Survey, security and search teams need to watch a site from the air for most of an hour, by day and night. They need a quadcopter with a gimbal camera, flown from a hand controller with a screen. It must give 4K daylight and thermal pictures, and sometimes carry a second instrument under its middle. Crews travel by van, change batteries at the roadside and land on rough ground. If the autopilot hangs, the operator must still be able to stop the rotors from the controller.

About 150 aircraft a year are planned, so money for tooling is short.

| Need | Target or limit |
|---|---|
| Take-off mass | 6 kg, including 1.9 kg of extra payload |
| Payload interface | four M3 threads on a 64 mm circle; 21.6 V nominal, 3 A, fused |
| Hover, keeping a fifth of the charge | at least 25 min at 6 kg; 45 min with the camera only |
| Span over blade tips | at most 1,300 mm |
| Standing height | at most 550 mm |
| Camera above ground | at least 120 mm, in any position |
| Camera aim | pan 140° each way; tilt from 20° up to straight down; level while the aircraft leans 35° |
| Control and picture range | 5 km in clear sight |
| Landing | 3 g on two feet, with 30 N sideways at a foot |
| Knocks | 20 N on the camera; 30 N on the highest part |
| Weather | -10 to 45 °C, light rain |
| Battery change | without tools |
| Cost | parts at most €4,500 an aircraft; tooling at most €3,000 in all |

The designer's answer:

**What the mass and the hour ask for**

1. **Loads.** At 6 kg each rotor lifts 6 × 9.81 / 4 = 14.7 N in hover. I take 40 N per rotor as the full-throttle load on the structure. A 3 g landing on two feet is 6 × 9.81 × 3 / 2 = 88 N a foot, so I use 90 N.

2. **Propellers of 457 mm.** Ideal hover power is 89 W a rotor. At about half overall efficiency that is 173 W, or 8 A from a 21.6 V pack. Four motors and about 1 A for electronics make 33 A. A 381 mm propeller needs a fifth more power, and hover at 6 kg falls to about 24 minutes, which misses the target. A 508 mm propeller with the same tip gap would span about 1,300 mm and use up the whole limit. With motors 360 mm from the middle, neighbouring discs clear each other by 52 mm and the span is 1,177 mm.

3. **Six by four lithium-ion cells.** Six 3.6 V cells in series give the payload's voltage. Four 5 Ah cells in parallel give 20 Ah: 16 Ah / 33 A = 29 minutes. Three in parallel give 22 minutes. Five would add 6 × 69 = 414 g and take it from the payload.

4. **Direct-drive motors.** Hover needs about 138 W at the shaft at 3,400 rpm, or 0.39 N m, against 0.5 N m rated. The 0.9 N m peak gives about 34 N, 2.3 times hover. All four then draw 112 A. Cells of 180 A, a 125 A fuse, a 150 A plug and 40 A speed controllers cover that.

**A rigid cross with the camera ahead of it**

5. **Fixed arms.** Folding arms would pack smaller, but hinges add mass and play, and the mass budget has nothing left. Each arm is a bought carbon tube, 15 mm square with 1 mm walls, held in a split block between two plates. Landing governs it: 90 N × 162.5 mm and 30 N × 310 mm add up to 23.9 N m at the block's edge, or about 105 MPa. Full throttle gives 51 MPa.

6. **Legs 234 mm out.** Under the motors they would raise the landing stress to 155 MPa. They would also stand 58° off the camera's forward view instead of 68°. The 8 × 6 mm carbon leg sees 30 N × 267 mm / 34.4 mm³ = 233 MPa at its socket, and 4 MPa more from the 90 N along it.

7. **Gimbal under the nose, pack on top.** A gimbal under the middle would take the payload's place and see the front legs at 45°. At 97 mm forward it leaves the payload circle free. The pack sits 7 mm behind the middle and offsets part of the gimbal's weight.

8. **Carbon plates, 1.5 mm.** Aluminium costs less and takes self-clinching threads for the payload and boards. But centre plates and motor seats of it would weigh 89 cm³ × 1.15 g/cm³ = 100 g more, and the mass target has no room for that. The threads are flanged posts and nuts, bonded in so that each screw pulls its flange against the plate.

**Holding the picture still**

9. **Three direct motors.** Geared servos would bring backlash into the picture. One bought hollow-shaft motor, 0.02 N m rated and 0.04 peak, serves every axis, and the harness runs through the shafts.
   - Roll and pitch: a 67 g head 3 mm out of balance needs 0.067 × 9.81 × 0.003 = 0.002 N m. The head sits 3 mm off the roll axis to balance the pitch motor, and two 7.6 g brass weights trim the rest.
   - Yaw: about 40 g lies up to 43 mm behind the axis. A 35° lean asks for up to 0.010 N m.

10. **Head held from one side.** A yoke would add a second arm and bearing. The price is that knocks pass through the pitch motor's bearings. Stops at 165° of pan, 50° of roll, and 40° up and 95° down protect the harness. An upper stop at 30° would leave 25° of travel, and the camera would lose the horizon when the aircraft leans further than that towards the view. Four silicone balls isolate the gimbal.

**Power, signals and stopping**

11. **Leads inside the arms.** Three phase leads leave each tube's open end and loop back to the motor. Their 3.8 mm plugs pass the seat sleeves, which leave 4.05 mm on either side.

12. **A separate stop.** Gates in the four throttle lines obey a nose toggle and the radio's stop output, whatever the autopilot does. A latch on the stop board keeps the controller's last order; it starts at stop, and only an order to run opens it. Without it, a dropped link could free the rotors while a hand is at the toggle, or stop them in flight.

13. **Aerials and compass.** One flat antenna lies on a rear arm and the other stands on edge, on the other. Their dipoles lie at right angles, so each covers the directions in which the other is weak. The receiver with the compass stands on a mast, just over 200 mm from the power board's nearest edge. The pack's front cells are still only about 75 mm away.

14. **Roadside pack change.** Two captive thumb screws and two plugs release the pack. Its well drains through the sides, and a gasket seals the main plug.

**Making 150 a year**

The tooling limit rules out injection moulds for the shell, cover and gimbal.

- Shell, cover, leg clamps, gimbal links and head: sintered PA12. It needs no supports, so hollow links and undercuts are allowed.
- Battery box and lid: printed ASA, shaped to stand on a flat face.
- Centre plates and motor seats: milled carbon laminate.
- Gimbal sheets: laser-cut aluminium.
- Root blocks and camera bezel: milled aluminium. Both halves of a root clamp are the same piece.
- Sleeves and weights: turned from bar.
- Buses: laser-cut copper, welded to the cells.
- Feet: moulded rubber, the only piece with a mould.
- Bought: tubes, motors, propellers, speed controllers, autopilot, radio, cameras and hand controller.

**Order of assembly and service**

1. Bond the sleeves into the arms and the threads into the centre plates; screw each motor to its seat, then the seat to the arm.
2. Slip the outer bush over the motor's leads, draw them through the arm, then set the bush in silicone. It must be prised out to change a motor.
3. Fit speed controllers, cheeks and lower blocks to the bottom plate; add the arms and upper blocks, and plug in the motors' leads.
4. Fit the upper plate with radio, autopilot and regulator, then the power and stop boards.
5. Clamp on the legs; tie on the antennas; fit shell and cover.
6. Build the gimbal from base to head, threading the looms while its pockets are open; hang it from the cheeks.
7. Weld and box the pack, fasten it and plug it in.
8. Test without propellers, also that the stop holds with the radio link cut; then fit them.

**Check against the brief**

| Target | Verdict |
|---|---|
| Take-off mass, payload | missed by about 0.05 kg on estimate: 3.99 kg of pieces and about 0.16 kg of leads make 4.15 kg, and 4.15 + 1.9 = 6.05 kg; where another 50 g can come off, first in the battery box, cell holders and cover, has to be worked out before release, and the model doesn't have it; weigh the first aircraft, and take more off if it comes out above 4.1 kg |
| Payload interface | provided; the bonded threads must first be tested for pull and torque |
| Hover | 29 and 49 min estimated, or 27 min at 6 kg if the payload draws its 3 A; to be tested |
| Span, height | met: 1,177 mm against 1,300, and 474 mm against 550 |
| Camera above ground | met: at least 148 mm against 120 |
| Camera aim | met: pan 160°, tilt 35° up to 90° down and roll 45°, so the camera just holds the horizon while the aircraft leans 35° towards the view, 5° short of the stop; the harness must still be tried at the upper stop's 40° of twist |
| 4K and thermal pictures | provided by a 4K camera and a 256 × 192 thermal core; how much of the 4K picture the radio passes on must be tested |
| Range | to be tested |
| Landing | to be tested, clamps and feet above all; worked out at 105 MPa in the arm and 237 MPa in the leg |
| Knocks | to be tested, above all the mast's inserts, the gimbal bearings and the silicone balls, which alone hold the gimbal up and two of which a fore-and-aft push on the camera pulls with 20 × 86 / 35 / 2 = 25 N each; a push at the very top gives 73 MPa in the mast tube |
| Weather | to be tested, in rain with the shell's open vents, at 45 °C for the heat in shell and pack, and for hover time with a pack at -10 °C, which gives less charge |
| Battery change without tools | met: two thumb screws and two plugs, all worked by hand |
| Stop from the controller | provided; to be tested |
| Cost | not costed: the parts, and the feet's mould as the only tooling, must be priced before release; sintered nylon, laser-cut sheet and bought tubes serve it, carbon plates and seats don't |

One hazard stays open, even with the latched stop: the toggle lies near the height of the blades, and every other place on the body is also reached past them. So the rotors must be stopped from the controller before anyone reaches for the toggle, and the order to run may come only when all hands are clear. The latch holds the rotors still meanwhile, even if the radio link drops; this must be proved before any run with propellers, and the buyer must be asked whether the toggle may stay there.

Weak spots to be put to the buyer, whose answer isn't in yet:
- The legs cross the picture at wide pan, and the blades do when the aircraft leans far towards the view.
- A payload hanging at camera height must stay within 48 mm ahead of the middle, and it blocks the view aft.
- The pack's monitor warns but never cuts the power in flight.
Also open: the compass's place near the pack, until its error under load has been measured.

design.py (build123d, millimetres) builds the pieces and their assembly, and ends with product, the parts list, where each made piece names the folder of its shop programs. Its other words: bodies: what moves as one, the first standing still; joins: how the copies of a body hold; joints: a tree, each at 0 in the pose drawn; holds_by: the pair that keeps a setting, or hand, or load; cables: drawn only; order: each copy with the way it comes from, and how far; show: about six seconds of the product at work; beside: lies by the product; carries: the load of its use; yearly: how many are made in a year; spec: the ratings, loads, sizes and flows of such a product; drives: what moves each axis; tools: tool points with their payload; balances: it walks, flies, swims or balances. Part 1 of 4:

FILE: design.py
"""Long-endurance surveillance quadcopter with a three-axis camera gimbal, and its hand controller. The nose points to -y."""
import math

from build123d import *


UP = (Align.CENTER, Align.CENTER, Align.MIN)
DOWN = (Align.CENTER, Align.CENTER, Align.MAX)
M3_HOLE = 3.2  # drilled
M3_FREE, M3_WIDE, M25_HOLE, M16_HOLE, HOLE_22 = 3.4, 3.6, 2.9, 2, 2.6  # milled in carbon, cut by laser, or printed
PILOT_22, PILOT_22_DEPTH = 1.7, 6.5  # for thread-forming screws
M16_THREAD, M16_PITCH, M16_DEPTH = 1.6, 0.35, 4.6  # blind tapped holes
PRINT_PLAY, EDGE_BREAK, BOND_HOLE, BOND_D, BOND_FLANGE = 0.3, 0.3, 4.2, 4.1, (8, 0.8)  # threads bonded into the carbon plates
M4_INSERT, M3_INSERT, M25_INSERT, INSERT_L, INSERT_DEPTH = 5, 4, 3.5, 4, 5.5
M2_INSERT, M2_INSERT_L, M2_INSERT_DEPTH, M2_BOSS, M2_HOLE = 3, 3, 4, 6, 2.2

# Arms
MOTOR_R, ARM_Z = 360, 310
ARM_ANGLES = (225, 315, 45, 135)  # nose right, nose left, tail left, tail right: the aircraft's left is +x
ARM, ARM_CORNER = 15, 2
ARM_WALL = 1
SEAT_L, SEAT_D, SEAT_T, SEAT_END_R, SEAT_BOLT = 90, 34, 3, 3, 39
SEAT_BORE = 14
CSK_M3 = 6.8
SLEEVE_HOLE, SLEEVE_D, SLEEVE_L, CRUSH_L = 5, 4.9, 14.9, 17.6
SLEEVE_FLANGE_D, SLEEVE_FLANGE, SLEEVE_THREAD = 8, 2, 7
ARM_BUSH_WALL, ARM_BUSH_L = 0.8, 3

# Centre frame
ROOT_R, BLOCK_L, BLOCK_W, BLOCK_FLOOR, BLOCK_CORNER = 49, 45, 28, 1.5, 3
BLOCK_SCREWS = (30, 21.6)
CLAMP_GAP, ARM_POCKET, LEAD_IN, GRIP = 0.5, 15.1, 0.4, 0.06
BLOCK_H = BLOCK_FLOOR + (ARM - CLAMP_GAP) / 2
ARM_IN, ARM_OUT = ROOT_R - BLOCK_L / 2, MOTOR_R + SEAT_L / 2
SLEEVE_RS = (ROOT_R, MOTOR_R - SEAT_BOLT, MOTOR_R + SEAT_BOLT)
FRAME_T, PLATE_T, PLATE_CORNER = 1.5, 2, 4  # the centre plates; the gimbal's plates
FLOOR_Z = ARM_Z - ARM / 2 - BLOCK_FLOOR  # top of the bottom plate
UNDER_Z = FLOOR_Z - FRAME_T
UPPER_Z = ARM_Z + ARM / 2 + BLOCK_FLOOR
UPPER_TOP = UPPER_Z + FRAME_T
BOTTOM_OUTLINE = ((25, 132), (73, 83))
# Windows save weight and let air past the speed controllers: middle x, y and size, mirrored about both axes
BOTTOM_WINDOWS = ((0, 0, 32, 32), (47, 0, 18, 18), (12.5, 48, 13, 12), (13.5, 79, 17, 16))
UPPER_WINDOWS = ((0, 45, 28, 18), (0, 74, 52, 24), (33, 0, 12, 20))
VIDEO_HOLE, VIDEO_HOLE_D, WIRE_HOLE, WIRE_HOLE_D = (-46, -78), 15, (-9, -109), 10  # each lead's plug passes its grommet
UPPER_OUTLINE, UPPER_TAIL = ((40, 92), (40, 62), (58, 43), (58, 32), (50, 24)), (56, 113)  # the tail carries the power board's rear posts
STANDOFF_D, STANDOFF_L = 6, 20
PAYLOAD_PCD, PAYLOAD_AT = 64, (53, 19)  # four M3 posts stand out under the middle, past the screws' heads, and a socket for the pack's voltage

# Legs
LEG_R, LEG_D = 234, 8
LEG_BORE = LEG_D + PRINT_PLAY
TUBE_WALL = 1
CLAMP_L, CLAMP_W, CLAMP_FLANGE_W, CLAMP_SCREWS = 24, 25, 44, (14, 34)  # the flanges spring shut over CLAMP_GAP, and then stop the screws
CAP_TOP, CAP_FLANGE, SOCKET_FLANGE, SOCKET_BASE, SOCKET_TIP, SOCKET_TIP_W = 12.5, 4, 5, 10.5, 43, 10.6  # from the arm's axis
SOCKET_DEPTH, PEG_D = 28, SLEEVE_HOLE - PRINT_PLAY
FOOT_D, FOOT_FLANGE, FOOT_CONE, FOOT_H = 38, 3.5, (25, 17.5), 20
FOOT_SOLE, FOOT_HOLLOW, FOOT_TRAVEL, FOOT_BORE = 10, (19, 11), 7, 8.1  # the cone gives under the leg, about 35 N/mm
LEG_L = ARM_Z - SOCKET_TIP + SOCKET_DEPTH - FOOT_SOLE

# Rotor motors: four M3 on a 25 mm circle below, a 4 mm pilot and two M3 at 12 mm centres on top
MOTOR_Z = ARM_Z + ARM / 2 + SEAT_T
MOTOR_D, MOTOR_H, MOTOR_PCD, MOTOR_FOOT_D, MOTOR_FLOOR = 56, 28.5, 25, 34, 4.5
BASE_RIM, BAND_Z, BELL_RIM, BELL_SLOT_ZS, BELL_DIMPLE_R = (3, 9), (9.5, 21.5), 26.5, (22.8, 24.5), 21
STATOR_D, STATOR_Z, STATOR_H, STATOR_BORE, STATOR_YOKE, SLOTS, POLES = 50, 11, 8, 18, 36, 24, 28
MOTOR_BEARING, MOTOR_BEARING_ZS = (6, 13, 5), (2, 16)  # 686
PILOT_D, PROP_SCREWS, PROP_HUB_D, PROP_HUB_H = 4, 12, 21, 4.5
PROP_ANGLES = (61, 71, 139, 37)
# radius, leading edge (y, z), trailing edge (y, z), thickness
BLADE = ((4, 9.5, 2.3, -9.5, 2.2, 4.1), (17, 9, 2.6, -9.5, 2, 4), (31, 9.8, 3.5, -12, 0.7, 3.9), (45, 11.2, 4.5, -19.5, -2.6, 3.7),
         (59, 12.2, 5.1, -27, -5.5, 3.5), (73, 12.7, 5.4, -30.5, -6.6, 3.3), (89, 12.9, 5.5, -28.5, -5.3, 3.1), (110, 12.8, 5.4, -24.5, -3, 2.8),
         (135, 12.3, 5.1, -20.8, -0.9, 2.4), (160, 11.5, 4.9, -17.6, 0.7, 2.1), (183, 10.5, 4.7, -14.9, 1.7, 1.8), (201, 9.4, 4.6, -12.9, 2.3, 1.6),
         (214, 7.7, 4.5, -11.5, 2.6, 1.4), (223, 4.4, 4.2, -10.6, 2.8, 1.2), (228.6, -2, 3.7, -10, 2.9, 0.9))
LEAD_SLEEVE, LEAD_SLEEVE_X, LEAD_Z = (15, 9.4, 4), 29, 2

# Body
BODY_X, BODY_Y, BODY_CORNER_X, BODY_CORNER_Y, WALL = 61, 117, 35, 90, 2  # the tail mirrors the nose
SHELL_H, COVER_H, COVER_EDGE, DECK_T = 43, 13, 2, 2.5
SEAM_Z = FLOOR_Z + SHELL_H
DECK_Z = SEAM_Z + COVER_H
NOSE_W, NOSE_Y, NOSE_BACK, CHIN_TOP, CHIN_FOOT, CHIN_W, CHIN_WAIST = 33, -136, -98, 18, 3, 62, 52
INLET, INLET_Z, SLIT, SLIT_X, SLIT_Z = (16, 7.5), 31.5, (2, 6), 31, 30
TAIL_VENT, TAIL_VENT_PITCH, TAIL_VENT_Z = (3, 16), 8, 14
LUG_X, LUG_Y, LUG_W, LUG_T, TAB_X, TAB_Y = 66, 30, 8, 2.5, 10, 122
COLLAR_R, ARM_NOTCH = 103, 16
COVER_SCREW, COVER_BOSS, COVER_SINK = (53, 86), 9, 1.2
RAIL_H, RAIL_FOOT, RAIL_TOP = 45, 108, 56
DECK_RECESS, DECK_RECESS_DEPTH = ((42, -55), (27, -88)), 1.2
THUMB_Z, THUMB_X, THUMB_POCKET, THUMB_CORNER = 366, 49.1, (56, 39), 12  # room for two fingers beside each knob
KNOB_D, KNOB_H, KNOB_SKIRT, THUMB_THREAD, THUMB_NECK, THUMB_TIP, THUMB_TRAVEL = 12, 14, 2, 4, 3, 6.5, 4.5  # captive M4 panel screw
FERRULE_D, FERRULE_SHANK, FERRULE_H, FERRULE_WEB = 8, 6.4, 7, 3
WELL_FLOOR, WELL_LEAD_IN, WELL_BOSS_D, SCUPPER, SCUPPER_YS = 1.2, 2.5, 12, (7, 2.5), (-53, 73)  # the well is a shut tub that drains through the sides
BATTERY_PAD, BATTERY_PAD_T = (12, 90), 1
SWITCH_Z, SWITCH_BUSH, SWITCH_THROW = 5.5, 5, 8
SWITCH_WAY = (9, 22)
MONITOR_X, MONITOR_BODY, MONITOR_MOUTH = 25, (10, 5, 9), (5.6, 3.2, 5)

# Mast
MAST_Y, MAST_PCD, MAST_FLANGE_D, MAST_FLANGE_T, MAST_SOCKET_D, MAST_SOCKET_H = -118, 20, 28, 4, 12.4, 33
MAST_FOOT, MAST_WAY, MAST_RIB, MAST_PAD_T = 5, 6, 4.5, 7.5
GNSS_Z, GNSS_D, GNSS_H, GNSS_BUTTON_D = 465, 64, 8, 33
LAMP, LAMP_R, LAMP_ANGLES = (9, 5), 26.5, (12, 168)
CUP_H, CUP_DEPTH, CUP_D = 19, 16, 11.5
GNSS_PLUG = (5, 2.8, 4)  # JST SH, four poles: it passes the mast's bore
MAST_L = GNSS_Z - CUP_H + CUP_DEPTH - DECK_Z - MAST_FOOT

# Battery: 21700 cells, six in series by four in parallel
CELL_D, CELL_H, CELL_PITCH, CELL_BAY, COLUMNS, ROWS = 21.4, 70, 22.5, 21.7, 4, 6  # the bays take the thickest such cells
HOLDER_H, HOLDER_END, HOLDER_WAY = 12, 2, 7
BATTERY_Y, BATTERY_Z = 7, SEAM_Z + WELL_FLOOR + BATTERY_PAD_T
BOX_W, BOX_L, BOX_WALL, BOX_CORNER = 92.2, 146.2, 1.4, 3
BOX_BAY = 9  # behind the cells
BUS_T, BUS_MARGIN, BUS_SLIT, BUS_TAB, BUS_BEND = 0.3, 5.5, (1, 6), 25, 0.6
BUS_TAB_Y, BUS_TAB_W = CELL_PITCH + 2.3, 31
PLUS_D, MINUS_D, INSULATOR, INSULATOR_T, TAP_SLOT, TAP_YS = 9, 16, (77, 122), 0.25, (14, 4), (CELL_PITCH, -2 * CELL_PITCH)
CELL_PAD, CELL_PAD_T, CELL_PAD_SQUEEZE = (30, 118), 2, 0.6
BOX_H, BOX_BACK = BOX_WALL + 2 * BUS_T + CELL_H + CELL_PAD_T - CELL_PAD_SQUEEZE, (BOX_L + BOX_BAY) / 2
LID_T, LID_WALL, LID_H = 1.6, 1.8, 14
LID_SCREW_Z = 67
RIB, RIB_YS, PARTITION_H = (6.3, 8), (-2 * CELL_PITCH, 0, 2 * CELL_PITCH), 28
MAIN_LEAD_D, MAIN_LEAD_X, MAIN_LEAD_Z, MONITOR_LEAD, MONITOR_HOLE_D = 6.4, 8.5, 52, (39.5, 71.3), 4.2  # 8 AWG silicone leads
CORD_CLAMP, CORD_CLAMP_SCREWS, CORD_GRIP_D, CORD_SHIELD = (37, 8, 4.5), 30, 5.8, (25.5, 1.2, 8.6)
BOX_VENT, BOX_VENT_AT = (2, 12), (-30, 39)
GUARD, GUARD_RISER, GUARD_RIB, GUARD_ROOM = (83, 1.2, 28), (10, 56), (5, 1.2, 26), 3
GUARD_Y = BOX_BACK - BOX_WALL - GUARD_ROOM
FUSE_BLADE, FUSE_BODY = (12, 0.7, 41), (12, 8, 16)  # MIDI
WELL_PLAY = 0.5

# Electronics
ESC, ESC_AT, ESC_SCREWS = (24, 42, 10), (13.5, 79), 26
BULLET_D, BULLET_SLEEVE, BULLET_IN, BULLET_PITCH, BULLET_Z = 3, (3.8, 9), 5, 4.5, 4  # they pass the sleeves in the arm
PILOT, PILOT_PAD, PILOT_PAD_T, PORT_PITCH, PORT_ZS = (39, 54, 14), (34, 46), 3, 7.5, (4, 10)
RADIO, RADIO_Y, RADIO_SCREWS = (78, 30, 15), -73, 68
VIDEO_PLUG, VIDEO_NOSE, RADIO_PORT_Z = (15, 10.5, 6), (6.5, 5.9, 2.2), 7  # micro HDMI
PDB, PDB_Y, PDB_T, PDB_CORNER, PDB_POST = (76, 68), 79, 1.6, 4, 8
PDB_SCREWS = ((-33.5, -4), (33.5, -4), (21, 28.5), (-21, 28.5))
PDB_Z = UPPER_Z + PDB_POST
PDB_TOP = PDB_Z + PDB_T
PDB_PLUG_X, PDB_FEED_Y = 13, -13
# Board sockets, lying: width, height, length; the pins' spacing, diameter and distance from the back; the wall; how far the plug goes in
INLET_SOCKET = (30, 14, 20, 15, 5.5, 4.5, 2, 11.5)  # QS8 type
OUTLET_SOCKET = (10.2, 5.2, 12, 5, 2.6, 2, 0.6, 6)  # XT30
PIN_PLAY, OUTLET_PLUG_L, NOSE_OUTLET_X, TAIL_OUTLET_Y = 0.2, 9, 26, 7
INLET_GAP, GASKET_T, GASKET_SQUEEZE = 0.5, 2, 0.5  # the inlet ends inside the tail wall, and its plug's gasket bears on the outside
STOP_BOARD, STOP_BOARD_X, STOP_BOARD_SCREWS = (24, 40), 37, ((8, -15), (8, 15))
STOP_IN_X, STOP_OUT, STOP_TOGGLE, STOP_RADIO, GH_PITCH, GH_HEIGHT = -4, (-4, 15.5), (5, -6.5), (7.5, 3), 1.25, 4.3  # its four sockets
REGULATOR, REGULATOR_AT, REGULATOR_TAPE = (20, 34, 8), (-43, 4), (8, 26, 1)
ANTENNA, ANTENNA_R, TAPE, TIE = (100, 28, 5), 164, (90, 11, 1), (2.5, 1)

# Gimbal motors, one bought size for all three axes: three M1.6 on a 12 mm circle in each face; heights count from the stator's face
DRIVE_D, DRIVE_L, DRIVE_BORE, DRIVE_SHAFT_D, DRIVE_FLANGE, COIL_D = 19, 11, 4, 5, 2.6, 16
DRIVE_PCD, DRIVE_ANGLES, LEAD_R, LEAD_SLOT = 12, (60, 180, 300), 6.5, 5.4
PAD_T, REGISTER, SHROUD_BORE, WAY_D, POCKET_D, RUNNING_GAP = 1.6, 1.2, 20, 6, 16, 0.5  # the links' seats
JOINT_CAP_D, JOINT_CAP_T, CAP_SPIGOT = 18, 0.8, 0.8
# Square lugs stop each axis just past its range, so that the harness can't be wound up
LUG_ANGLE, STOP_DEPTH, YAW_STOP, ROLL_STOP, PITCH_STOPS = 20, 1.1, 165, 50, (-40, 95)
LOOM_D, MOTOR_LEAD_D, CORE_D = 1.5, 1.2, 0.4  # ten cores, seven cores and one core of 32 AWG

# Gimbal mount
GIMBAL_Y, ROLL_Z = -97, 185
MOUNT, MOUNT_WINDOW, MOUNT_BAR, MOUNT_CORNER = (70, 48), 38, 7, 6
CHEEK_L, CHEEK_H, CHEEK_LEAN, CHEEK_CORNER = 22, 22, 1.5, 3
CHEEK_SCREWS, CHEEK_PEGS, CHEEK_PEG_H, CHEEK_POCKET = (59, 14), (45, 12), 1.2, (6, 17, 17)
DAMPERS, DAMPER_HOLE, DAMPER_H, DAMPER_D = (59, 35), 6.5, 9, 12
MOUNT_Z = UNDER_Z - CHEEK_H - PLATE_T
BASE_LID_Z = MOUNT_Z - DAMPER_H - PLATE_T

# Gimbal base
BASE, BASE_CORNER, BASE_WALL = (46, 40, 20.5), 4, 1.6
BASE_Z = BASE_LID_Z - BASE[2]
BASE_RECESS, BASE_BOSS_D, BASE_SCREWS = 1.6, 28, (38, 32)
CONTROL_Z, CONTROL_T, CONTROL_SCREWS, CONTROL_PLAY, CONTROL_SLIDE = 6.5, 1.2, ((-11.5, -14.5), (11.8, 12.8)), 0.4, 1.7
CONTROL_SLOT, CONTROL_CORNER, CONTROL_NOSE = 4.6, 1, 0.6  # the harness comes up through the board, and its front edge lies in a groove
YAW_SOCKET, ROLL_SOCKET, TRUNK_SOCKET, VIDEO_SOCKET, SH_TOP, SH_SIDE = (12.1, 4), (12.1, -7), (17.7, -5), (17.7, 6.2), 4.3, 2.9  # JST SH
USB_C, USB_L, USB_SET_BACK = (8.9, 3.2), 7.3, 0.2  # USB-C socket, under the board
FEED_SOCKET, FEED_AT, FEED_PLUG, FEED_IN = (6.2, 9.8, 2), (-17.5, -6.4), (9, 7.4, 1.4), 4  # Pico-Lock 1.5, four poles, under the board
VIDEO_UNIT, VIDEO_UNIT_X, VIDEO_UNIT_SCREWS, VIDEO_UNIT_TAP = (25, 25, 7), -8.6, (20, 20), 3.5  # four M2 on a 20 mm square
VIDEO_X, VIDEO_Y, VIDEO_Z, FEED_Z = VIDEO_UNIT_X - VIDEO_UNIT[0] / 2, -6, 15.2, CONTROL_Z - FEED_SOCKET[2] / 2

# Gimbal arms; the seats count from the axes' crossing, the pitch seat from the head's centre
YAW, ROLL, PITCH = -24, -36, 34
HEAD_SHIFT = 3  # the head lies this far off the roll axis, and balances the pitch motor
YAW_SEAT, ROLL_SEAT, PITCH_SEAT = BASE_Z + BASE_RECESS - ROLL_Z, 43, 17
YAW_DRUM_D, DRUM_D, YAW_FOOT, ROLL_END_T = 24, 22, 40, 4
YAW_LINK, YAW_LINK_CORNER, YAW_BEND, YAW_KNEE, YAW_ANKLE = (14, 7.4), 2.6, 15, (37, 44.2), (43.2, 6)  # width and thickness; its middle line, in y and z
ROLL_LINK_WIDTHS, ROLL_LINK_T, ROLL_LINK_CORNER, ROLL_BEND, LINK_T = (12, 21), 4.2, 1.5, 20, 4.5  # it widens toward the pitch motor
YAW_CHANNEL, ROLL_CHANNEL = (7, 4.4), (6, 2.2)  # both links are hollow for the harness

# Camera head
HEAD, HEAD_CORNER, HEAD_BACK_R, HEAD_WALL, BEZEL_T, BEZEL_EDGE = (36, 40, 46), 10, 9, 1.5, 1.5, 0.5
BOSS_X, BOSS_BLEND = 23, 4.5
LENS_Z, LENS_D, LENS_RIM, THERMAL_Z, THERMAL_D, THERMAL_RIM, WINDOW_ANGLE = -9, 14, 2, 11, 10, 1, 120
MODULE_Y, MODULE_SCREWS, MODULE_EAR_T, MODULE_L = -11, 20, 1.2, 15
BEZEL_SCREWS, BEZEL_POST_D, BEZEL_STEP, BEZEL_SEAT, BEZEL_TUBE_D, DRIVER_HOLE = ((MODULE_SCREWS / 2, 17), (-MODULE_SCREWS / 2, -17)), 4, 0.8, 1.2, 6.4, 3.8
HEAD_BOARD, HEAD_BOARD_X, HEAD_BOARD_Y, HEAD_BOARD_SCREWS, HEAD_REST = (18, 27, 1), -2, 13.5, ((-7.5, 10.5), (-7.5, -9.5)), (3, 16)
HEAD_EDGE, HEAD_SOCKET_ZS = HEAD_BOARD_X + HEAD_BOARD[0] / 2, (-5.6, 7.1)  # for the trunk and the pitch motor
WEIGHT_D, WEIGHT_T, WEIGHT_DEPTH, WEIGHT_SINK = 20, 3, 2.2, (4.6, 1.8)  # one trims the roll and one the pitch

# Hand controller
CONTROLLER, CONTROLLER_AT, CONTROLLER_TURN = (210, 26, 95), (103, -61), -2
SCREEN, SCREEN_Z, STICK_X, STICK_Z, BUTTON_XS, BUTTON_Z = (137, 69), 55, 83, 73, (-63, -45, -21, 21, 45, 63), 10
AERIAL_X, AERIAL_Y, WHIP_LEAN, WHEEL_AT, PILOT_LAMP_Z, JACK_X = 59, 2, 2, (-87, 85), 86, 39


def quarters(x, y):
    return [(-x, -y), (x, -y), (x, y), (-x, y)]


def grid(size, y=0):
    return [(a, y + b) for a, b in quarters(size[0] / 2, size[1] / 2)]


def polar(radius, angles, y=0):
    return [(radius * math.cos(math.radians(a)), y + radius * math.sin(math.radians(a))) for a in angles]


def mirrored(corners):
    """A whole outline, anticlockwise, from its corners in the first quadrant."""
    right = [(x, -y) for x, y in corners] + list(corners[::-1])
    return right + [(-x, -y) for x, y in right]


def outline(points, plane=Plane.XY, radius=0):
    with BuildSketch(plane) as sketch:
        Polygon(*points, align=None)
        if radius:
            fillet(sketch.vertices(), radius)
    return sketch.sketch


def on_blocks(points):
    """Places on a root block, on all four arms."""
    return [p for a in ARM_ANGLES for x, y in points for p in polar(math.hypot(ROOT_R + x, y), [a + math.degrees(math.atan2(y, ROOT_R + x))])]


def mirror_windows(windows):
    with BuildSketch() as sketch:
        for x, y, *size in windows:
            with Locations(*set(quarters(x, y))):
                RectangleRounded(*size, PLATE_CORNER)
    return sketch.sketch


# A block is tapped on one diagonal and drilled clear on the other, so that each half takes the screws that pass its mate
BLOCK_TAPS, BLOCK_WAYS, BLOCK_MIDDLES = grid(BLOCK_SCREWS)[0::2], grid(BLOCK_SCREWS)[1::2], [(0, side * BLOCK_SCREWS[1] / 2) for side in (-1, 1)]
ROOT_SCREWS = on_blocks(grid(BLOCK_SCREWS))
ROOT_BOLTS = polar(ROOT_R, ARM_ANGLES)
PAYLOAD_HOLES = polar(PAYLOAD_PCD / 2, (0, 90, 180, 270))
LUGS, TABS = quarters(LUG_X, LUG_Y), quarters(TAB_X, TAB_Y)
ESC_HOLES = [(x, y + side * ESC_SCREWS / 2) for x, y in quarters(*ESC_AT) for side in (-1, 1)]
RADIO_HOLES = [(side * RADIO_SCREWS / 2, RADIO_Y) for side in (-1, 1)]
MOTOR_HOLES = polar(MOTOR_PCD / 2, (45, 135, 225, 315))
MAST_ANGLES = (30, 150, 270)
DRIVE_HOLES = polar(DRIVE_PCD / 2, DRIVE_ANGLES)
BOARD_POSTS = [(x, PDB_Y + y) for x, y in PDB_SCREWS] + [(STOP_BOARD_X + x, y) for x, y in STOP_BOARD_SCREWS]
VIDEO_UNIT_HOLES = [(VIDEO_UNIT_X + x, y) for x, y in grid(VIDEO_UNIT_SCREWS)]
BOTTOM_HOLES = ROOT_SCREWS + ROOT_BOLTS + on_blocks(BLOCK_MIDDLES) + LUGS + ESC_HOLES + grid(CHEEK_SCREWS, GIMBAL_Y) + grid(CHEEK_PEGS, GIMBAL_Y)
BOND_HOLES = RADIO_HOLES + BOARD_POSTS
# The sockets' mouths on the power board, z outward and y down; the plus lies at -x, away from the chamfered end
INLET_PLACE = Pos(0, BODY_Y - WALL - INLET_GAP - PDB_Y, PDB_T + INLET_SOCKET[1] / 2) * Rot(-90, 0, 0)
OUTLET_PLACES = [Pos(x, y, PDB_T + OUTLET_SOCKET[1] / 2) * Rot(0, 0, turn) * Rot(-90, 0, 0) for x, y, turn in (
    (-NOSE_OUTLET_X, -PDB[1] / 2, 180), (NOSE_OUTLET_X, -PDB[1] / 2, 180), (PDB[0] / 2, TAIL_OUTLET_Y, -90), (-PDB[0] / 2, TAIL_OUTLET_Y, 90))]
INLET_Z_TAIL = PDB_TOP + INLET_SOCKET[1] / 2
CELLS = [((c - (COLUMNS - 1) / 2) * CELL_PITCH, (r - (ROWS - 1) / 2) * CELL_PITCH) for r in range(ROWS) for c in range(COLUMNS)]
# The six groups of four cells run forward on the left and back on the right, each upside down to the last
UPSIDE_DOWN = [(k // (2 * COLUMNS) + (x > 0)) % 2 for k, (x, y) in enumerate(CELLS)]
CORD_CLAMP_HOLES = [(side * CORD_CLAMP_SCREWS / 2, BOX_BACK + CORD_CLAMP[1] / 2) for side in (-1, 1)]


# ---------------------------------------------------------------- frame

def make_arm():
    with BuildPart() as arm:
        with BuildSketch(Plane.YZ):
            RectangleRounded(ARM, ARM, ARM_CORNER)
            RectangleRounded(ARM - 2 * ARM_WALL, ARM - 2 * ARM_WALL, ARM_CORNER - ARM_WALL, mode=Mode.SUBTRACT)
        extrude(amount=ARM_OUT - ARM_IN)
        with Locations(*[(r - ARM_IN, 0) for r in SLEEVE_RS]):
            Hole(SLEEVE_HOLE / 2)
        with Locations(Pos(LEG_R - ARM_IN, 0, -ARM / 2) * Rot(180, 0, 0)):  # for the leg socket's peg
            Hole(SLEEVE_HOLE / 2, ARM / 2)
    return arm.part


def make_arm_bush():  # keeps the motor's leads off the tube's sawn edge
    spigot = ARM - 2 * ARM_WALL - PRINT_PLAY
    with BuildPart() as bush:
        with BuildSketch():
            RectangleRounded(ARM, ARM, ARM_CORNER)
        extrude(amount=ARM_BUSH_WALL)
        with BuildSketch():
            RectangleRounded(spigot, spigot, ARM_CORNER - ARM_WALL)
        extrude(amount=-ARM_BUSH_L)
        chamfer(bush.faces().sort_by(Axis.Z)[0].edges(), EDGE_BREAK)
        with BuildSketch():
            RectangleRounded(spigot - 2 * ARM_BUSH_WALL, spigot - 2 * ARM_BUSH_WALL, 0.5)
        extrude(amount=ARM_BUSH_L, both=True, mode=Mode.SUBTRACT)
        fillet(bush.faces().sort_by(Axis.Z)[-1].inner_wires()[0].edges(), LEAD_IN)
    return bush.part


def make_crush_sleeve():  # its ends stand out of the arm, and locate it in both root blocks
    with BuildPart() as sleeve:
        Cylinder(SLEEVE_D / 2, CRUSH_L, align=UP)
        chamfer(sleeve.edges().filter_by(GeomType.CIRCLE), EDGE_BREAK)
        Hole(M3_HOLE / 2)
    return sleeve.part


def make_seat_sleeve():
    """Comes up through the arm and takes a seat's screw; its flange bears on z = 0."""
    with BuildPart() as sleeve:
        Cylinder(SLEEVE_D / 2, SLEEVE_L, align=UP)
        Cylinder(SLEEVE_FLANGE_D / 2, SLEEVE_FLANGE, align=DOWN)
        ends = sleeve.faces().sort_by(Axis.Z)
        chamfer(ends[0].edges() + ends[-1].edges(), EDGE_BREAK)
        Hole(1.5)
        with Locations((0, 0, SLEEVE_L)):
            Hole(M3_HOLE / 2, SLEEVE_L + SLEEVE_FLANGE - SLEEVE_THREAD)
    return sleeve.part


def make_root_block():  # half of a split clamp
    with BuildPart() as block:
        with BuildSketch() as plan:
            Rectangle(BLOCK_L, BLOCK_W)
            chamfer(plan.vertices(), BLOCK_CORNER)
        extrude(amount=BLOCK_H)
        with Locations((0, 0, BLOCK_FLOOR)):
            Box(BLOCK_L, ARM_POCKET, BLOCK_H, align=UP, mode=Mode.SUBTRACT)
        chamfer(block.edges().filter_by(Axis.X).group_by(Axis.Z)[-1].filter_by_position(Axis.Y, -ARM_POCKET * 0.6, ARM_POCKET * 0.6), LEAD_IN)
        Hole(SLEEVE_HOLE / 2)
        with Locations(*BLOCK_WAYS):
            Hole(M3_HOLE / 2)
        with Locations(*BLOCK_TAPS, *BLOCK_MIDDLES):
            Hole(1.5)
    return block.part


def bottom_plate_plan():
    with BuildSketch() as plan:
        add(outline(mirrored(BOTTOM_OUTLINE), radius=PLATE_CORNER))
        add(mirror_windows(BOTTOM_WINDOWS), mode=Mode.SUBTRACT)
        with Locations(*PAYLOAD_HOLES):
            Circle(BOND_HOLE / 2, mode=Mode.SUBTRACT)
        with Locations(PAYLOAD_AT):
            Rectangle(MONITOR_BODY[1] + PRINT_PLAY, MONITOR_BODY[0] + PRINT_PLAY, mode=Mode.SUBTRACT)
        with Locations(VIDEO_HOLE):
            Circle(VIDEO_HOLE_D / 2, mode=Mode.SUBTRACT)
        with Locations(WIRE_HOLE):
            Circle(WIRE_HOLE_D / 2, mode=Mode.SUBTRACT)
        with Locations(*BOTTOM_HOLES):
            Circle(M3_FREE / 2, mode=Mode.SUBTRACT)
        with Locations(*TABS):
            Circle(M3_WIDE / 2, mode=Mode.SUBTRACT)
    return plan.face()


def handled(face):
    """The bottom plate's outline and its rounded windows, whose edges a hand can meet."""
    return [face.outer_wire(), *[wire for wire in face.inner_wires() if len(wire.edges()) > 4]]


def make_bottom_plate():
    with BuildPart() as plate:
        extrude(bottom_plate_plan(), amount=FRAME_T)
        chamfer([edge for face in plate.faces().filter_by(Plane.XY) for wire in handled(face) for edge in wire.edges()], EDGE_BREAK)
    return plate.part


def make_upper_plate():
    corners, (width, end) = mirrored(UPPER_OUTLINE), UPPER_TAIL
    half = len(corners) // 2
    with BuildPart() as plate:
        with BuildSketch():
            add(outline([*corners[:half], (width / 2, end), (-width / 2, end), *corners[half:]], radius=PLATE_CORNER))
            add(mirror_windows(UPPER_WINDOWS), mode=Mode.SUBTRACT)
            with Locations(*ROOT_SCREWS, *ROOT_BOLTS):
                Circle(M3_FREE / 2, mode=Mode.SUBTRACT)
            with Locations(*BOND_HOLES):
                Circle(BOND_HOLE / 2, mode=Mode.SUBTRACT)
        extrude(amount=FRAME_T)
    return plate.part


SEAT_OUTLINE = ((SEAT_D / 4, SEAT_D / 2), (SEAT_BOLT - 6, ARM / 2), (SEAT_L / 2, ARM / 2))


def make_motor_seat():
    with BuildPart() as seat:
        extrude(outline(mirrored(SEAT_OUTLINE), radius=SEAT_END_R), amount=SEAT_T)
        Hole(SEAT_BORE / 2)
        with Locations((-SEAT_BOLT, 0, SEAT_T), (SEAT_BOLT, 0, SEAT_T)):
            CounterSinkHole(M3_HOLE / 2, CSK_M3 / 2, counter_sink_angle=90)
        with Locations(*[Pos(p) * Rot(180, 0, 0) for p in MOTOR_HOLES]):
            CounterSinkHole(M3_HOLE / 2, CSK_M3 / 2, counter_sink_angle=90)
    return seat.part


def make_leg_cap():
    """Its origin lies on the arm's axis."""
    with BuildPart() as cap:
        with Locations((0, 0, CLAMP_GAP / 2)):
            Box(CLAMP_L, CLAMP_W, CAP_TOP - CLAMP_GAP / 2, align=UP)
        fillet(cap.faces().sort_by(Axis.Z)[-1].edges(), 1.2)
        with BuildSketch(Plane.XY.offset(CLAMP_GAP / 2)):
            RectangleRounded(CLAMP_L, CLAMP_FLANGE_W, 2)
            with Locations(*grid(CLAMP_SCREWS)):
                Circle(M3_FREE / 2, mode=Mode.SUBTRACT)
        extrude(amount=CAP_FLANGE - CLAMP_GAP / 2)
        Box(CLAMP_L, ARM + PRINT_PLAY, ARM - GRIP, mode=Mode.SUBTRACT)
        chamfer(cap.edges().filter_by(Axis.X).group_by(Axis.Z)[0].filter_by_position(Axis.Y, -ARM * 0.6, ARM * 0.6), LEAD_IN)
    return cap.part


def make_leg_socket():
    """Its origin lies on the arm's axis."""
    with BuildPart() as socket:
        with BuildSketch(Plane.XY.offset(-SOCKET_BASE)):
            RectangleRounded(CLAMP_L, CLAMP_W, 0.8)
        with BuildSketch(Plane.XY.offset(-SOCKET_TIP)):
            RectangleRounded(SOCKET_TIP_W, SOCKET_TIP_W, SOCKET_TIP_W * 0.45)
        loft(ruled=True)
        extrude(socket.faces().sort_by(Axis.Z)[-1], amount=SOCKET_BASE - SOCKET_FLANGE)
        with BuildSketch(Plane.XY.offset(-SOCKET_FLANGE)):
            RectangleRounded(CLAMP_L, CLAMP_FLANGE_W, 2)
            with Locations(*grid(CLAMP_SCREWS)):
                Circle(M3_FREE / 2, mode=Mode.SUBTRACT)
        extrude(amount=SOCKET_FLANGE - CLAMP_GAP / 2)
        Box(CLAMP_L, ARM + PRINT_PLAY, ARM - GRIP, mode=Mode.SUBTRACT)
        chamfer(socket.edges().filter_by(Axis.X).group_by(Axis.Z)[-1].filter_by_position(Axis.Y, -ARM * 0.6, ARM * 0.6), LEAD_IN)
        with Locations((0, 0, -ARM / 2)):  # a peg sets all legs at one radius
            Cylinder(PEG_D / 2, 2 * ARM_WALL + 2 * LEAD_IN)
        chamfer(socket.edges().filter_by(GeomType.CIRCLE).filter_by(lambda e: abs(e.radius - PEG_D / 2) < 0.01).sort_by(Axis.Z)[-1], LEAD_IN)
        with Locations(Pos(0, 0, -SOCKET_TIP) * Rot(180, 0, 0)):
            CounterSinkHole(LEG_BORE / 2, LEG_BORE / 2 + EDGE_BREAK, SOCKET_DEPTH, 90)
    return socket.part


def make_tube(length):
    with BuildPart() as tube:
        with BuildSketch():
            Circle(LEG_D / 2)
            Circle(LEG_D / 2 - TUBE_WALL, mode=Mode.SUBTRACT)
        extrude(amount=length)
    return tube.part


def make_leg():
    return make_tube(LEG_L)


def make_foot():  # rubber of 60 Shore A, hollow below
    with BuildPart() as foot:
        revolve(outline([(0, FOOT_TRAVEL), (FOOT_HOLLOW[1] / 2, FOOT_TRAVEL), (FOOT_HOLLOW[0] / 2, 0), (FOOT_D / 2, 0), (FOOT_D / 2, FOOT_FLANGE), (FOOT_CONE[0] / 2, FOOT_FLANGE),
                         (FOOT_CONE[1] / 2, FOOT_H), (0, FOOT_H)], Plane.XZ), Axis.Z)
        fillet(foot.edges().filter_by(GeomType.CIRCLE).filter_by_position(Axis.Z, 1, FOOT_H + 1), 1.2)
        with Locations((0, 0, FOOT_H)):
            CounterSinkHole(FOOT_BORE / 2, FOOT_BORE / 2 + 0.5, FOOT_H - FOOT_SOLE, 90)
    return foot.part


# ---------------------------------------------------------------- body

def body_plan(inset=0, z=0):
    with BuildSketch(Plane.XY.offset(z)) as plan:
        Polygon(*mirrored(((BODY_CORNER_X, BODY_Y), (BODY_X, BODY_CORNER_Y))), align=None)
        if inset:
            offset(amount=-inset, kind=Kind.INTERSECTION)
        else:
            fillet(plan.vertices(), WALL)
    return plan.sketch


def chin_section(width, front, corner, z):
    x, back = width / 2, -BODY_Y + WALL / 2
    return outline([(x - corner, front), (x, front + corner), (x, back), (-x, back), (-x, front + corner), (corner - x, front)], Plane.XY.offset(z))


def make_shell():
    notch = ARM_Z - FLOOR_Z + ARM_NOTCH / 2
    with BuildSketch() as collar:
        Rectangle(ARM_NOTCH + 2 * WALL, notch + WALL, align=(Align.CENTER, Align.MIN))
        fillet(collar.vertices().group_by(Axis.Y)[-1], WALL)
    with BuildPart() as shell:
        extrude(body_plan(), amount=SHELL_H)
        extrude(chin_section(NOSE_W, NOSE_Y, 1.5, CHIN_TOP), amount=SHELL_H - CHIN_TOP)
        loft([chin_section(CHIN_W, -BODY_Y - 0.6, 0.3, CHIN_FOOT), chin_section(CHIN_WAIST, (NOSE_Y - BODY_Y) / 2, 1, (CHIN_FOOT + CHIN_TOP) / 2),
              chin_section(NOSE_W, NOSE_Y, 1.5, CHIN_TOP)])
        chamfer(shell.faces().sort_by(Axis.Z)[-1].edges(), 0.5)  # the seam
        with BuildSketch():  # lugs
            with Locations(*[(math.copysign(LUG_X - LUG_W / 2, x), y) for x, y in LUGS]):
                SlotCenterToCenter(LUG_W, LUG_W)
            with Locations(*LUGS):
                Circle(M3_FREE / 2, mode=Mode.SUBTRACT)
        extrude(amount=LUG_T)
        with BuildSketch():  # tabs under the chin and at the tail
            with Locations((0, 2 - TAB_Y), (0, TAB_Y - 2)):
                RectangleRounded(2 * TAB_X + COVER_BOSS, COVER_BOSS + 4, 3)
            with Locations(*TABS):
                Circle(M3_INSERT / 2, mode=Mode.SUBTRACT)
        extrude(amount=INSERT_L)
        with BuildSketch(*[Plane.YZ.rotated((0, 0, a)).offset(COLLAR_R) for a in ARM_ANGLES]):  # collars over the arms
            add(collar.sketch)
        extrude(amount=-2 * ARM)
        extrude(body_plan(WALL), amount=SHELL_H, mode=Mode.SUBTRACT)
        with Locations((0, NOSE_Y + WALL, CHIN_TOP + 1)):
            Box(NOSE_W - 2 * WALL, -NOSE_Y - BODY_Y + 1, SHELL_H, align=(Align.CENTER, Align.MIN, Align.MIN), mode=Mode.SUBTRACT)
        with BuildSketch(Plane.XY.offset(SHELL_H)):  # posts for the cover's screws
            with Locations(*[(x + math.copysign(COVER_BOSS, x), y + math.copysign(COVER_BOSS, y)) for x, y in quarters(*COVER_SCREW)]):
                RectangleRounded(3 * COVER_BOSS, 3 * COVER_BOSS, COVER_BOSS / 2)
            add(body_plan(WALL / 2), mode=Mode.INTERSECT)
        extrude(amount=-COVER_BOSS)
        with Locations(*[(x, y, SHELL_H) for x, y in quarters(*COVER_SCREW)]):
            Hole(M3_INSERT / 2, INSERT_DEPTH)
        with PolarLocations(BODY_X * math.sqrt(2), 4, 45):  # notches over the arms
            Box(3 * ARM, ARM_NOTCH, notch, align=UP, mode=Mode.SUBTRACT)
        with PolarLocations(BODY_X * math.sqrt(2), 2, 45, 180):  # ways for the antenna leads
            Box(ARM, 4, UPPER_TOP - FLOOR_Z + 3.5, align=UP, mode=Mode.SUBTRACT)
        with BuildSketch(Plane.XZ.offset(BODY_Y - WALL - 1)):  # air inlet and two slits
            with Locations((0, INLET_Z)):
                SlotOverall(*INLET)
            with Locations((-SLIT_X, SLIT_Z), (SLIT_X, SLIT_Z)):
                Rectangle(*SLIT)
        extrude(amount=-NOSE_Y - BODY_Y + 2 * WALL, mode=Mode.SUBTRACT)
        with BuildSketch(Plane.XZ.offset(-BODY_Y)):  # air outlets, and the ways of the pack's two plugs
            with Locations((0, TAIL_VENT_Z)), GridLocations(TAIL_VENT_PITCH, 0, 7, 1):
                SlotOverall(TAIL_VENT[1], TAIL_VENT[0], rotation=90)
            with Locations((0, INLET_Z_TAIL - FLOOR_Z)):
                Rectangle(*[size - 2 * INLET_SOCKET[6] + 2 * LEAD_IN for size in INLET_SOCKET[:2]])
            with Locations((MONITOR_X, INLET_Z_TAIL - FLOOR_Z)):
                Rectangle(MONITOR_BODY[0] + PRINT_PLAY, MONITOR_BODY[1] + PRINT_PLAY)
        extrude(amount=WALL, mode=Mode.SUBTRACT)
    return shell.part


def deck_body(inset=0, drop=0):
    """The faceted deck, or the room under it."""
    side = [(-BODY_Y, -COVER_H), (BODY_Y, -COVER_H), (BODY_Y, COVER_EDGE), (BODY_CORNER_Y, COVER_H), (-BODY_CORNER_Y, COVER_H), (-BODY_Y, COVER_EDGE)]
    with BuildPart() as deck:
        extrude(body_plan(inset), amount=COVER_H)
        extrude(outline([(y, z - drop) for y, z in side], Plane.YZ), amount=2 * BODY_X, both=True, mode=Mode.INTERSECT)
    return deck.part


def rail_body(inset=0):
    """The left raised side, or the room inside it."""
    foot, top, inner = RAIL_FOOT / 2 - 1.3 * inset, RAIL_TOP / 2 - 0.5 * inset, BOX_W / 2 + WELL_PLAY + inset
    with BuildPart() as rail:
        with BuildSketch(Plane.YZ.offset(inner)) as side:
            with Locations((BATTERY_Y, 0)):
                Polygon((-foot, COVER_H / 2), (foot, COVER_H / 2), (foot, COVER_H), (top, RAIL_H - inset), (-top, RAIL_H - inset), (-foot, COVER_H), align=None)
            fillet(side.vertices().group_by(Axis.Y)[-1], 5 - inset)
        extrude(amount=BODY_X - inset - inner)
        if not inset:
            fillet(rail.faces().sort_by(Axis.X)[-1].edges().filter_by_position(Axis.Z, COVER_H + 1, RAIL_H + 1), 3.5)
            chamfer(rail.faces().sort_by(Axis.X)[0].edges().filter_by_position(Axis.Z, COVER_H + 1, RAIL_H + 1), WELL_LEAD_IN)
    return rail.part


def make_cover():
    well, well_y = (BOX_W + 2 * WELL_PLAY, BOX_L + 2 * WELL_PLAY), BATTERY_Y + BOX_BAY / 2
    thumbs = [Plane((side * THUMB_X, BATTERY_Y, THUMB_Z - SEAM_Z), (0, 1, 0), (side, 0, 0)) for side in (-1, 1)]
    scuppers = [(0, y) for y in SCUPPER_YS]
    with BuildPart() as cover:
        add([deck_body(), rail_body(), mirror(rail_body(), Plane.YZ, mode=Mode.PRIVATE)])
        with BuildPart() as nose:
            with Locations((0, (NOSE_Y + NOSE_BACK) / 2, 0)):
                Box(NOSE_W, NOSE_BACK - NOSE_Y, COVER_H, align=UP)
            chamfer(nose.edges().filter_by(Axis.Z).group_by(Axis.Y)[0], 1.5)
            fillet(nose.faces().sort_by(Axis.Z)[-1].edges(), 0.8)
        (x0, y0), (x1, y1) = DECK_RECESS
        loft([outline([(x1 - k, y1 + k), (x0 - k, y0), (k - x0, y0), (k - x1, y1 + k)], Plane.XY.offset(COVER_H - DECK_RECESS_DEPTH * k / 3)) for k in (3, -1)],
             ruled=True, mode=Mode.SUBTRACT)
        with BuildPart(mode=Mode.SUBTRACT):  # the room inside, less the well's collar and the bosses
            add([deck_body(WALL, DECK_T), rail_body(WALL), mirror(rail_body(WALL), Plane.YZ, mode=Mode.PRIVATE)])
            with Locations((0, well_y, 0)):
                Box(well[0] + 2 * WALL, well[1] + 2 * WALL, COVER_H, align=UP, mode=Mode.SUBTRACT)
            with Locations(*quarters(*COVER_SCREW)):
                Cylinder(COVER_BOSS / 2, COVER_H, align=UP, mode=Mode.SUBTRACT)
            with BuildSketch(*[p.offset(-WALL) for p in thumbs]):
                RectangleRounded(THUMB_POCKET[0] + 2 * WALL, THUMB_POCKET[1] + 2 * WALL, THUMB_CORNER + WALL)
            extrude(amount=BODY_X - THUMB_X + WALL, mode=Mode.SUBTRACT)
            with Locations(*scuppers):
                Box(2 * BODY_X, SCUPPER[0] + 2 * WELL_FLOOR, SCUPPER[1] + 2 * WELL_FLOOR, align=UP, mode=Mode.SUBTRACT)
            with Locations((0, MAST_Y, COVER_H - MAST_PAD_T)):
                Box(NOSE_W, NOSE_W, MAST_PAD_T, align=UP, mode=Mode.SUBTRACT)
            with Locations((0, NOSE_BACK, COVER_H - MAST_PAD_T)):  # a beam takes the mast's moment to the screws
                Box(2 * BODY_X, 2 * MAST_RIB, MAST_PAD_T, align=UP, mode=Mode.SUBTRACT)
        with BuildSketch(Plane.XY.offset(1.5)):  # lip that locates it in the shell
            add(body_plan(WALL + LEAD_IN))
            add(body_plan(WALL + 1.75), mode=Mode.SUBTRACT)
            Rectangle(2 * BODY_X, 2 * COVER_SCREW[1] - COVER_BOSS - 2, mode=Mode.INTERSECT)
        extrude(amount=-4)
        with BuildSketch():
            add(body_plan(WALL / 2))
            add(body_plan(WALL + 1.75), mode=Mode.SUBTRACT)
        extrude(amount=1.5)
        with Locations((0, NOSE_Y + WALL, 0)):  # the nose's hollow, and a channel for the switch
            Box(NOSE_W - 2 * WALL, NOSE_BACK - NOSE_Y - 2 * WALL, COVER_H - MAST_PAD_T, align=(Align.CENTER, Align.MIN, Align.MIN), mode=Mode.SUBTRACT)
            Box(*SWITCH_WAY, COVER_H - INSERT_L - 0.5, align=(Align.CENTER, Align.MIN, Align.MIN), mode=Mode.SUBTRACT)
        with BuildSketch(Plane.XY.offset(WELL_FLOOR)):
            with Locations((0, well_y)):
                RectangleRounded(*well, BOX_CORNER)
        extrude(amount=RAIL_H, mode=Mode.SUBTRACT)
        mouth = [(well[1] / 2, COVER_H - WELL_LEAD_IN), (well[1] / 2 + WELL_LEAD_IN, COVER_H)]  # leads the pack in fore and aft
        extrude(outline([(well_y + y, z) for y, z in mouth] + [(well_y - y, z) for y, z in mouth[::-1]], Plane.YZ), amount=well[0] / 2, both=True, mode=Mode.SUBTRACT)
        with Locations(*[(x, y, WELL_FLOOR) for x, y in scuppers]):
            Box(2 * BODY_X, *SCUPPER, align=UP, mode=Mode.SUBTRACT)
        with Locations(*ROOT_BOLTS):  # the floor stands on the frame's four standoffs
            Cylinder(WELL_BOSS_D / 2, SEAM_Z - UPPER_TOP - STANDOFF_L, align=DOWN)
        with Locations((0, MAST_Y)):
            Hole(MAST_WAY / 2)
        with BuildSketch(*thumbs):  # pockets for the thumb screws
            RectangleRounded(*THUMB_POCKET, THUMB_CORNER)
        extrude(amount=BODY_X - THUMB_X, mode=Mode.SUBTRACT)
        with Locations(*[p.offset(BOX_W / 2 - THUMB_X).location for p in thumbs]):
            Cone(5, 7, WELL_PLAY + 0.1, align=UP)
            Cylinder(FERRULE_SHANK / 2, THUMB_X - BOX_W / 2, align=UP, mode=Mode.SUBTRACT)
        with Locations(*[(x, y, COVER_H) for x, y in quarters(*COVER_SCREW)]):
            CounterBoreHole(M3_WIDE / 2, 3.3, COVER_SINK, COVER_H)
        with Locations(*[(x, y, COVER_H) for x, y in polar(MAST_PCD / 2, MAST_ANGLES, MAST_Y)]):
            Hole(M25_INSERT / 2, INSERT_DEPTH)
        with Locations(Pos(0, NOSE_Y, SWITCH_Z) * Rot(90, 0, 0)):
            Hole((SWITCH_BUSH + PRINT_PLAY) / 2, WALL)
    return cover.part

def make_mast_base():
    with BuildPart() as base:
        Cylinder(MAST_FLANGE_D / 2, MAST_FLANGE_T, align=UP)
        Cylinder(MAST_SOCKET_D / 2, MAST_SOCKET_H, align=UP)
        chamfer(base.faces().sort_by(Axis.Z)[-1].edges(), 0.4)
        for angle in MAST_ANGLES:  # a rib between each two screws
            extrude(outline([(0, MAST_FLANGE_T), (MAST_FLANGE_D / 2 - 0.5, MAST_FLANGE_T), (MAST_SOCKET_D / 2 - 1, MAST_SOCKET_H / 2), (0, MAST_SOCKET_H / 2)],
                            Plane.XZ.rotated((0, 0, angle + 60))), amount=MAST_RIB / 2, both=True)
        with Locations((0, 0, MAST_SOCKET_H)):
            CounterSinkHole(LEG_BORE / 2, LEG_BORE / 2 + EDGE_BREAK, MAST_SOCKET_H - MAST_FOOT, 90)
        Hole(MAST_WAY / 2)
        with Locations(*polar(MAST_PCD / 2, MAST_ANGLES)):
            Hole(M25_HOLE / 2)
    return base.part


def make_mast():
    return make_tube(MAST_L)


def make_mast_cup():
    with BuildPart() as cup:
        Cylinder(MAST_FLANGE_D / 2, MAST_FLANGE_T, align=DOWN)
        Cylinder(CUP_D / 2, CUP_H, align=DOWN)
        with Locations(Pos(0, 0, -CUP_H) * Rot(180, 0, 0)):
            CounterSinkHole(LEG_BORE / 2, LEG_BORE / 2 + EDGE_BREAK, CUP_DEPTH, 90)
        Hole(MAST_WAY / 2)
        with Locations(*polar(MAST_PCD / 2, MAST_ANGLES)):
            Hole(M25_HOLE / 2)
    return cup.part


# ---------------------------------------------------------------- battery

def box_side(side, y, z, out=0):
    return Plane((side * (BOX_W / 2 + out), y, z), (0, 1, 0), (side, 0, 0)).location


def make_battery_box():
    """Its origin lies under the middle of the cells."""
    with BuildPart() as box:
        with BuildSketch():
            with Locations((0, BOX_BAY / 2)):
                RectangleRounded(BOX_W, BOX_L, BOX_CORNER)
        extrude(amount=BOX_H)
        chamfer(box.faces().sort_by(Axis.Z)[0].edges(), 0.8)
        with BuildSketch(Plane.XY.offset(BOX_WALL)):  # ribs stay between the cells
            with Locations((0, BOX_BAY / 2)):
                RectangleRounded(BOX_W - 2 * BOX_WALL, BOX_L - 2 * BOX_WALL, BOX_CORNER - BOX_WALL)
            with Locations(*[(side * (BOX_W - RIB[0]) / 2, y) for side in (-1, 1) for y in RIB_YS]):
                Rectangle(*RIB, mode=Mode.SUBTRACT)
            with Locations(*CELLS):
                Circle(CELL_BAY / 2)
        extrude(amount=BOX_H, mode=Mode.SUBTRACT)
        with Locations((0, (BOX_L - BOX_BAY) / 2 - BOX_WALL, 0.8)):
            Box(BOX_W - BOX_WALL, 1.2, PARTITION_H, align=(Align.CENTER, Align.MIN, Align.MIN))
        with Locations((0, 0, BOX_WALL)), GridLocations(BOX_W - GUARD_RIB[0] - BOX_WALL, 0, 2, 1):  # the board slides in between these
            with Locations((0, GUARD_Y - GUARD[1] - LEAD_IN)):
                Box(*GUARD_RIB, align=(Align.CENTER, Align.MAX, Align.MIN))
            with Locations((0, GUARD_Y)):
                Box(GUARD_RIB[0], GUARD_ROOM, GUARD_RIB[2], align=(Align.CENTER, Align.MIN, Align.MIN))
        with Locations(*[box_side(side, 0, THUMB_Z - BATTERY_Z) for side in (-1, 1)]):
            Hole(M4_INSERT / 2, INSERT_L + 0.6)
        with Locations(*[box_side(side, y, LID_SCREW_Z) for side in (-1, 1) for y in RIB_YS[::2]]):
            Hole(M25_INSERT / 2, INSERT_DEPTH - 0.4)
        ledge = [(BOX_BACK, 0), (BOX_BACK + CORD_CLAMP[1], 0), (BOX_BACK + CORD_CLAMP[1], -6), (BOX_BACK, -7 - CORD_CLAMP[1])]  # under the cord clamp
        extrude(outline([(y, MAIN_LEAD_Z + z) for y, z in ledge], Plane.YZ), amount=CORD_CLAMP[0] / 2, both=True)
        with BuildSketch(Plane.XZ.offset(-BOX_BACK)):
            with Locations((-MAIN_LEAD_X, MAIN_LEAD_Z), (MAIN_LEAD_X, MAIN_LEAD_Z)):
                Circle(CORD_GRIP_D / 2)
        extrude(amount=-CORD_CLAMP[1], mode=Mode.SUBTRACT)
        with Locations(*[(x, y, MAIN_LEAD_Z) for x, y in CORD_CLAMP_HOLES]):
            Hole(PILOT_22 / 2, PILOT_22_DEPTH)
        with BuildSketch(Plane.XZ.offset(-BOX_BACK)):  # a notch from the rim takes the leads, soldered on beforehand; vents for heat and gas
            with Locations((0, BOX_H)):
                Rectangle(2 * MAIN_LEAD_X + MAIN_LEAD_D + 2 * LEAD_IN, 2 * (BOX_H - MAIN_LEAD_Z))
            with Locations((-MAIN_LEAD_X, MAIN_LEAD_Z), (MAIN_LEAD_X, MAIN_LEAD_Z)):
                Circle(MAIN_LEAD_D / 2 + LEAD_IN)
            with Locations(BOX_VENT_AT), GridLocations(2 * BOX_VENT[0] + 1, 0, 4, 1):
                SlotOverall(BOX_VENT[1], BOX_VENT[0], rotation=90)
        extrude(amount=BOX_WALL, mode=Mode.SUBTRACT)
    return box.part


def make_cord_clamp():  # squeezes both main leads
    with BuildPart() as clamp:
        Box(CORD_CLAMP[0], CORD_CLAMP[1] - 2 * PRINT_PLAY, CORD_CLAMP[2], align=UP)
        fillet(clamp.edges().filter_by(Axis.Z), 1.5)
        with Locations((0, PRINT_PLAY - CORD_CLAMP[1] / 2)):  # covers the notch, up to the lid
            Box(*CORD_SHIELD, align=(Align.CENTER, Align.MIN, Align.MIN))
        with GridLocations(2 * MAIN_LEAD_X, 0, 2, 1):
            Cylinder(CORD_GRIP_D / 2, CORD_CLAMP[1], rotation=(90, 0, 0), mode=Mode.SUBTRACT)
        with GridLocations(CORD_CLAMP_SCREWS, 0, 2, 1):
            Hole(HOLE_22 / 2)
    return clamp.part


def make_battery_lid():
    """Its origin lies over the middle of the cells, on the box's rim."""
    skirt = PRINT_PLAY + LID_WALL
    with BuildPart() as lid:
        with BuildSketch(Plane.XY.offset(LID_T)):
            with Locations((0, BOX_BAY / 2)):
                RectangleRounded(BOX_W + 2 * skirt, BOX_L + 2 * skirt, BOX_CORNER + 1)
        extrude(amount=-LID_H)
        chamfer(lid.faces().sort_by(Axis.Z)[-1].edges(), 0.8)
        with BuildSketch():
            with Locations((0, BOX_BAY / 2)):
                RectangleRounded(BOX_W + 2 * PRINT_PLAY, BOX_L + 2 * PRINT_PLAY, BOX_CORNER)
        extrude(amount=-LID_H, mode=Mode.SUBTRACT)
        chamfer(lid.faces().sort_by(Axis.Z)[0].inner_wires()[0].edges(), LEAD_IN)
        with Locations(*[box_side(side, y, LID_SCREW_Z - BOX_H, skirt) for side in (-1, 1) for y in RIB_YS[::2]]):
            CounterSinkHole(M25_HOLE / 2, 2.85, skirt, 90)
        with Locations(MONITOR_LEAD):
            Hole(MONITOR_HOLE_D / 2, LID_T)
    return lid.part


def make_cell_holder():  # a wall between each two cells; the taps' leads pass through its holes
    with BuildPart() as holder:
        with BuildSketch():
            Rectangle((COLUMNS - 1) * CELL_PITCH, (ROWS - 1) * CELL_PITCH)
            with Locations(*CELLS):
                Circle(CELL_BAY / 2, mode=Mode.SUBTRACT)
            with GridLocations(CELL_PITCH, CELL_PITCH, COLUMNS - 1, ROWS - 1):
                Circle(HOLDER_WAY / 2, mode=Mode.SUBTRACT)
        extrude(amount=HOLDER_H)
    return holder.part


def make_cell_insulator():  # keeps the buses off the cans' shoulders
    with BuildPart() as sheet:
        with BuildSketch():
            Rectangle(*INSULATOR)
            with Locations(*CELLS):
                Circle(CELL_D / 2)
            for pole, turned in ((PLUS_D, 0), (MINUS_D, 1)):
                with Locations(*[cell for cell, way in zip(CELLS, UPSIDE_DOWN) if way == turned]):
                    Circle(pole / 2 + 0.5, mode=Mode.SUBTRACT)
            with Locations(*[(0, y) for y in TAP_YS]):
                RectangleRounded(*TAP_SLOT, 1, mode=Mode.SUBTRACT)
        extrude(amount=INSULATOR_T)
    return sheet.part


def bus_sketch(rows):
    """Copper strip over two cells by so many, slit over each cell so that it lies flat for welding."""
    with BuildSketch() as bus:
        RectangleRounded(CELL_PITCH + 2 * BUS_MARGIN, (rows - 1) * CELL_PITCH + 2 * BUS_MARGIN, 2)
        with GridLocations(CELL_PITCH, CELL_PITCH, 2, rows):
            SlotOverall(BUS_SLIT[1], BUS_SLIT[0], rotation=90, mode=Mode.SUBTRACT)
    return bus.sketch


def make_bus_plate():
    with BuildPart() as bus:
        extrude(bus_sketch(4), amount=BUS_T)
    return bus.part


def make_end_bus():  # its tab takes the plus lead or the fuse
    with BuildPart() as bus:
        extrude(bus_sketch(2), amount=BUS_T)
        with BuildSketch(Plane.YZ) as tab:
            Polygon((CELL_PITCH * 0.7, 0), (BUS_TAB_Y, 0), (BUS_TAB_Y, -BUS_TAB), (BUS_TAB_Y + BUS_T, -BUS_TAB), (BUS_TAB_Y + BUS_T, BUS_T), (CELL_PITCH * 0.7, BUS_T), align=None)
            fillet(tab.vertices().sort_by_distance((BUS_TAB_Y + BUS_T, BUS_T))[0], BUS_BEND + BUS_T)
            fillet(tab.vertices().sort_by_distance((BUS_TAB_Y - BUS_T, -BUS_T))[0], BUS_BEND)
        extrude(amount=BUS_TAB_W / 2, both=True)
    return bus.part


def make_pad(length, width, thickness):
    with BuildPart() as pad:
        with BuildSketch():
            RectangleRounded(length, width, 2)
        extrude(amount=thickness)
    return pad.part


def make_cell_pad():
    return make_pad(*CELL_PAD, CELL_PAD_T)


def make_autopilot_pad():
    return make_pad(*PILOT_PAD, PILOT_PAD_T)


def make_antenna_tape():
    return make_pad(*TAPE)


def make_regulator_tape():
    return make_pad(*REGULATOR_TAPE)


def make_battery_pad():
    return make_pad(*BATTERY_PAD, BATTERY_PAD_T)


def make_plug_gasket():
    width, height, *_, wall, _ = INLET_SOCKET
    with BuildPart() as gasket:
        with BuildSketch():
            RectangleRounded(width + 1, height + 1, wall)
            Rectangle(width - 2 * wall, height - 2 * wall, mode=Mode.SUBTRACT)
        extrude(amount=GASKET_T)
    return gasket.part


# ---------------------------------------------------------------- boards

def socket_pins(place, socket):
    """Where a lying socket's plus and minus pins meet the board."""
    _, _, length, spacing, _, back, *_ = socket
    return [tuple((place * Pos(side * spacing / 2, 0, back - length)).position)[:2] for side in (-1, 1)]


def make_power_board():
    with BuildPart() as board:
        with BuildSketch() as plan:
            Rectangle(*PDB)
            chamfer(plan.vertices(), PDB_CORNER)
        extrude(amount=PDB_T)
        with Locations(*PDB_SCREWS):
            Hole(M3_HOLE / 2)
        for socket, places in ((INLET_SOCKET, [INLET_PLACE]), (OUTLET_SOCKET, OUTLET_PLACES)):
            with Locations(*[pin for place in places for pin in socket_pins(place, socket)]):
                Hole((socket[4] + PIN_PLAY) / 2)
    return board.part


def make_stop_board():
    with BuildPart() as board:
        Box(*STOP_BOARD, PDB_T, align=UP)
        with Locations(*STOP_BOARD_SCREWS):
            Hole(M3_HOLE / 2)
    return board.part
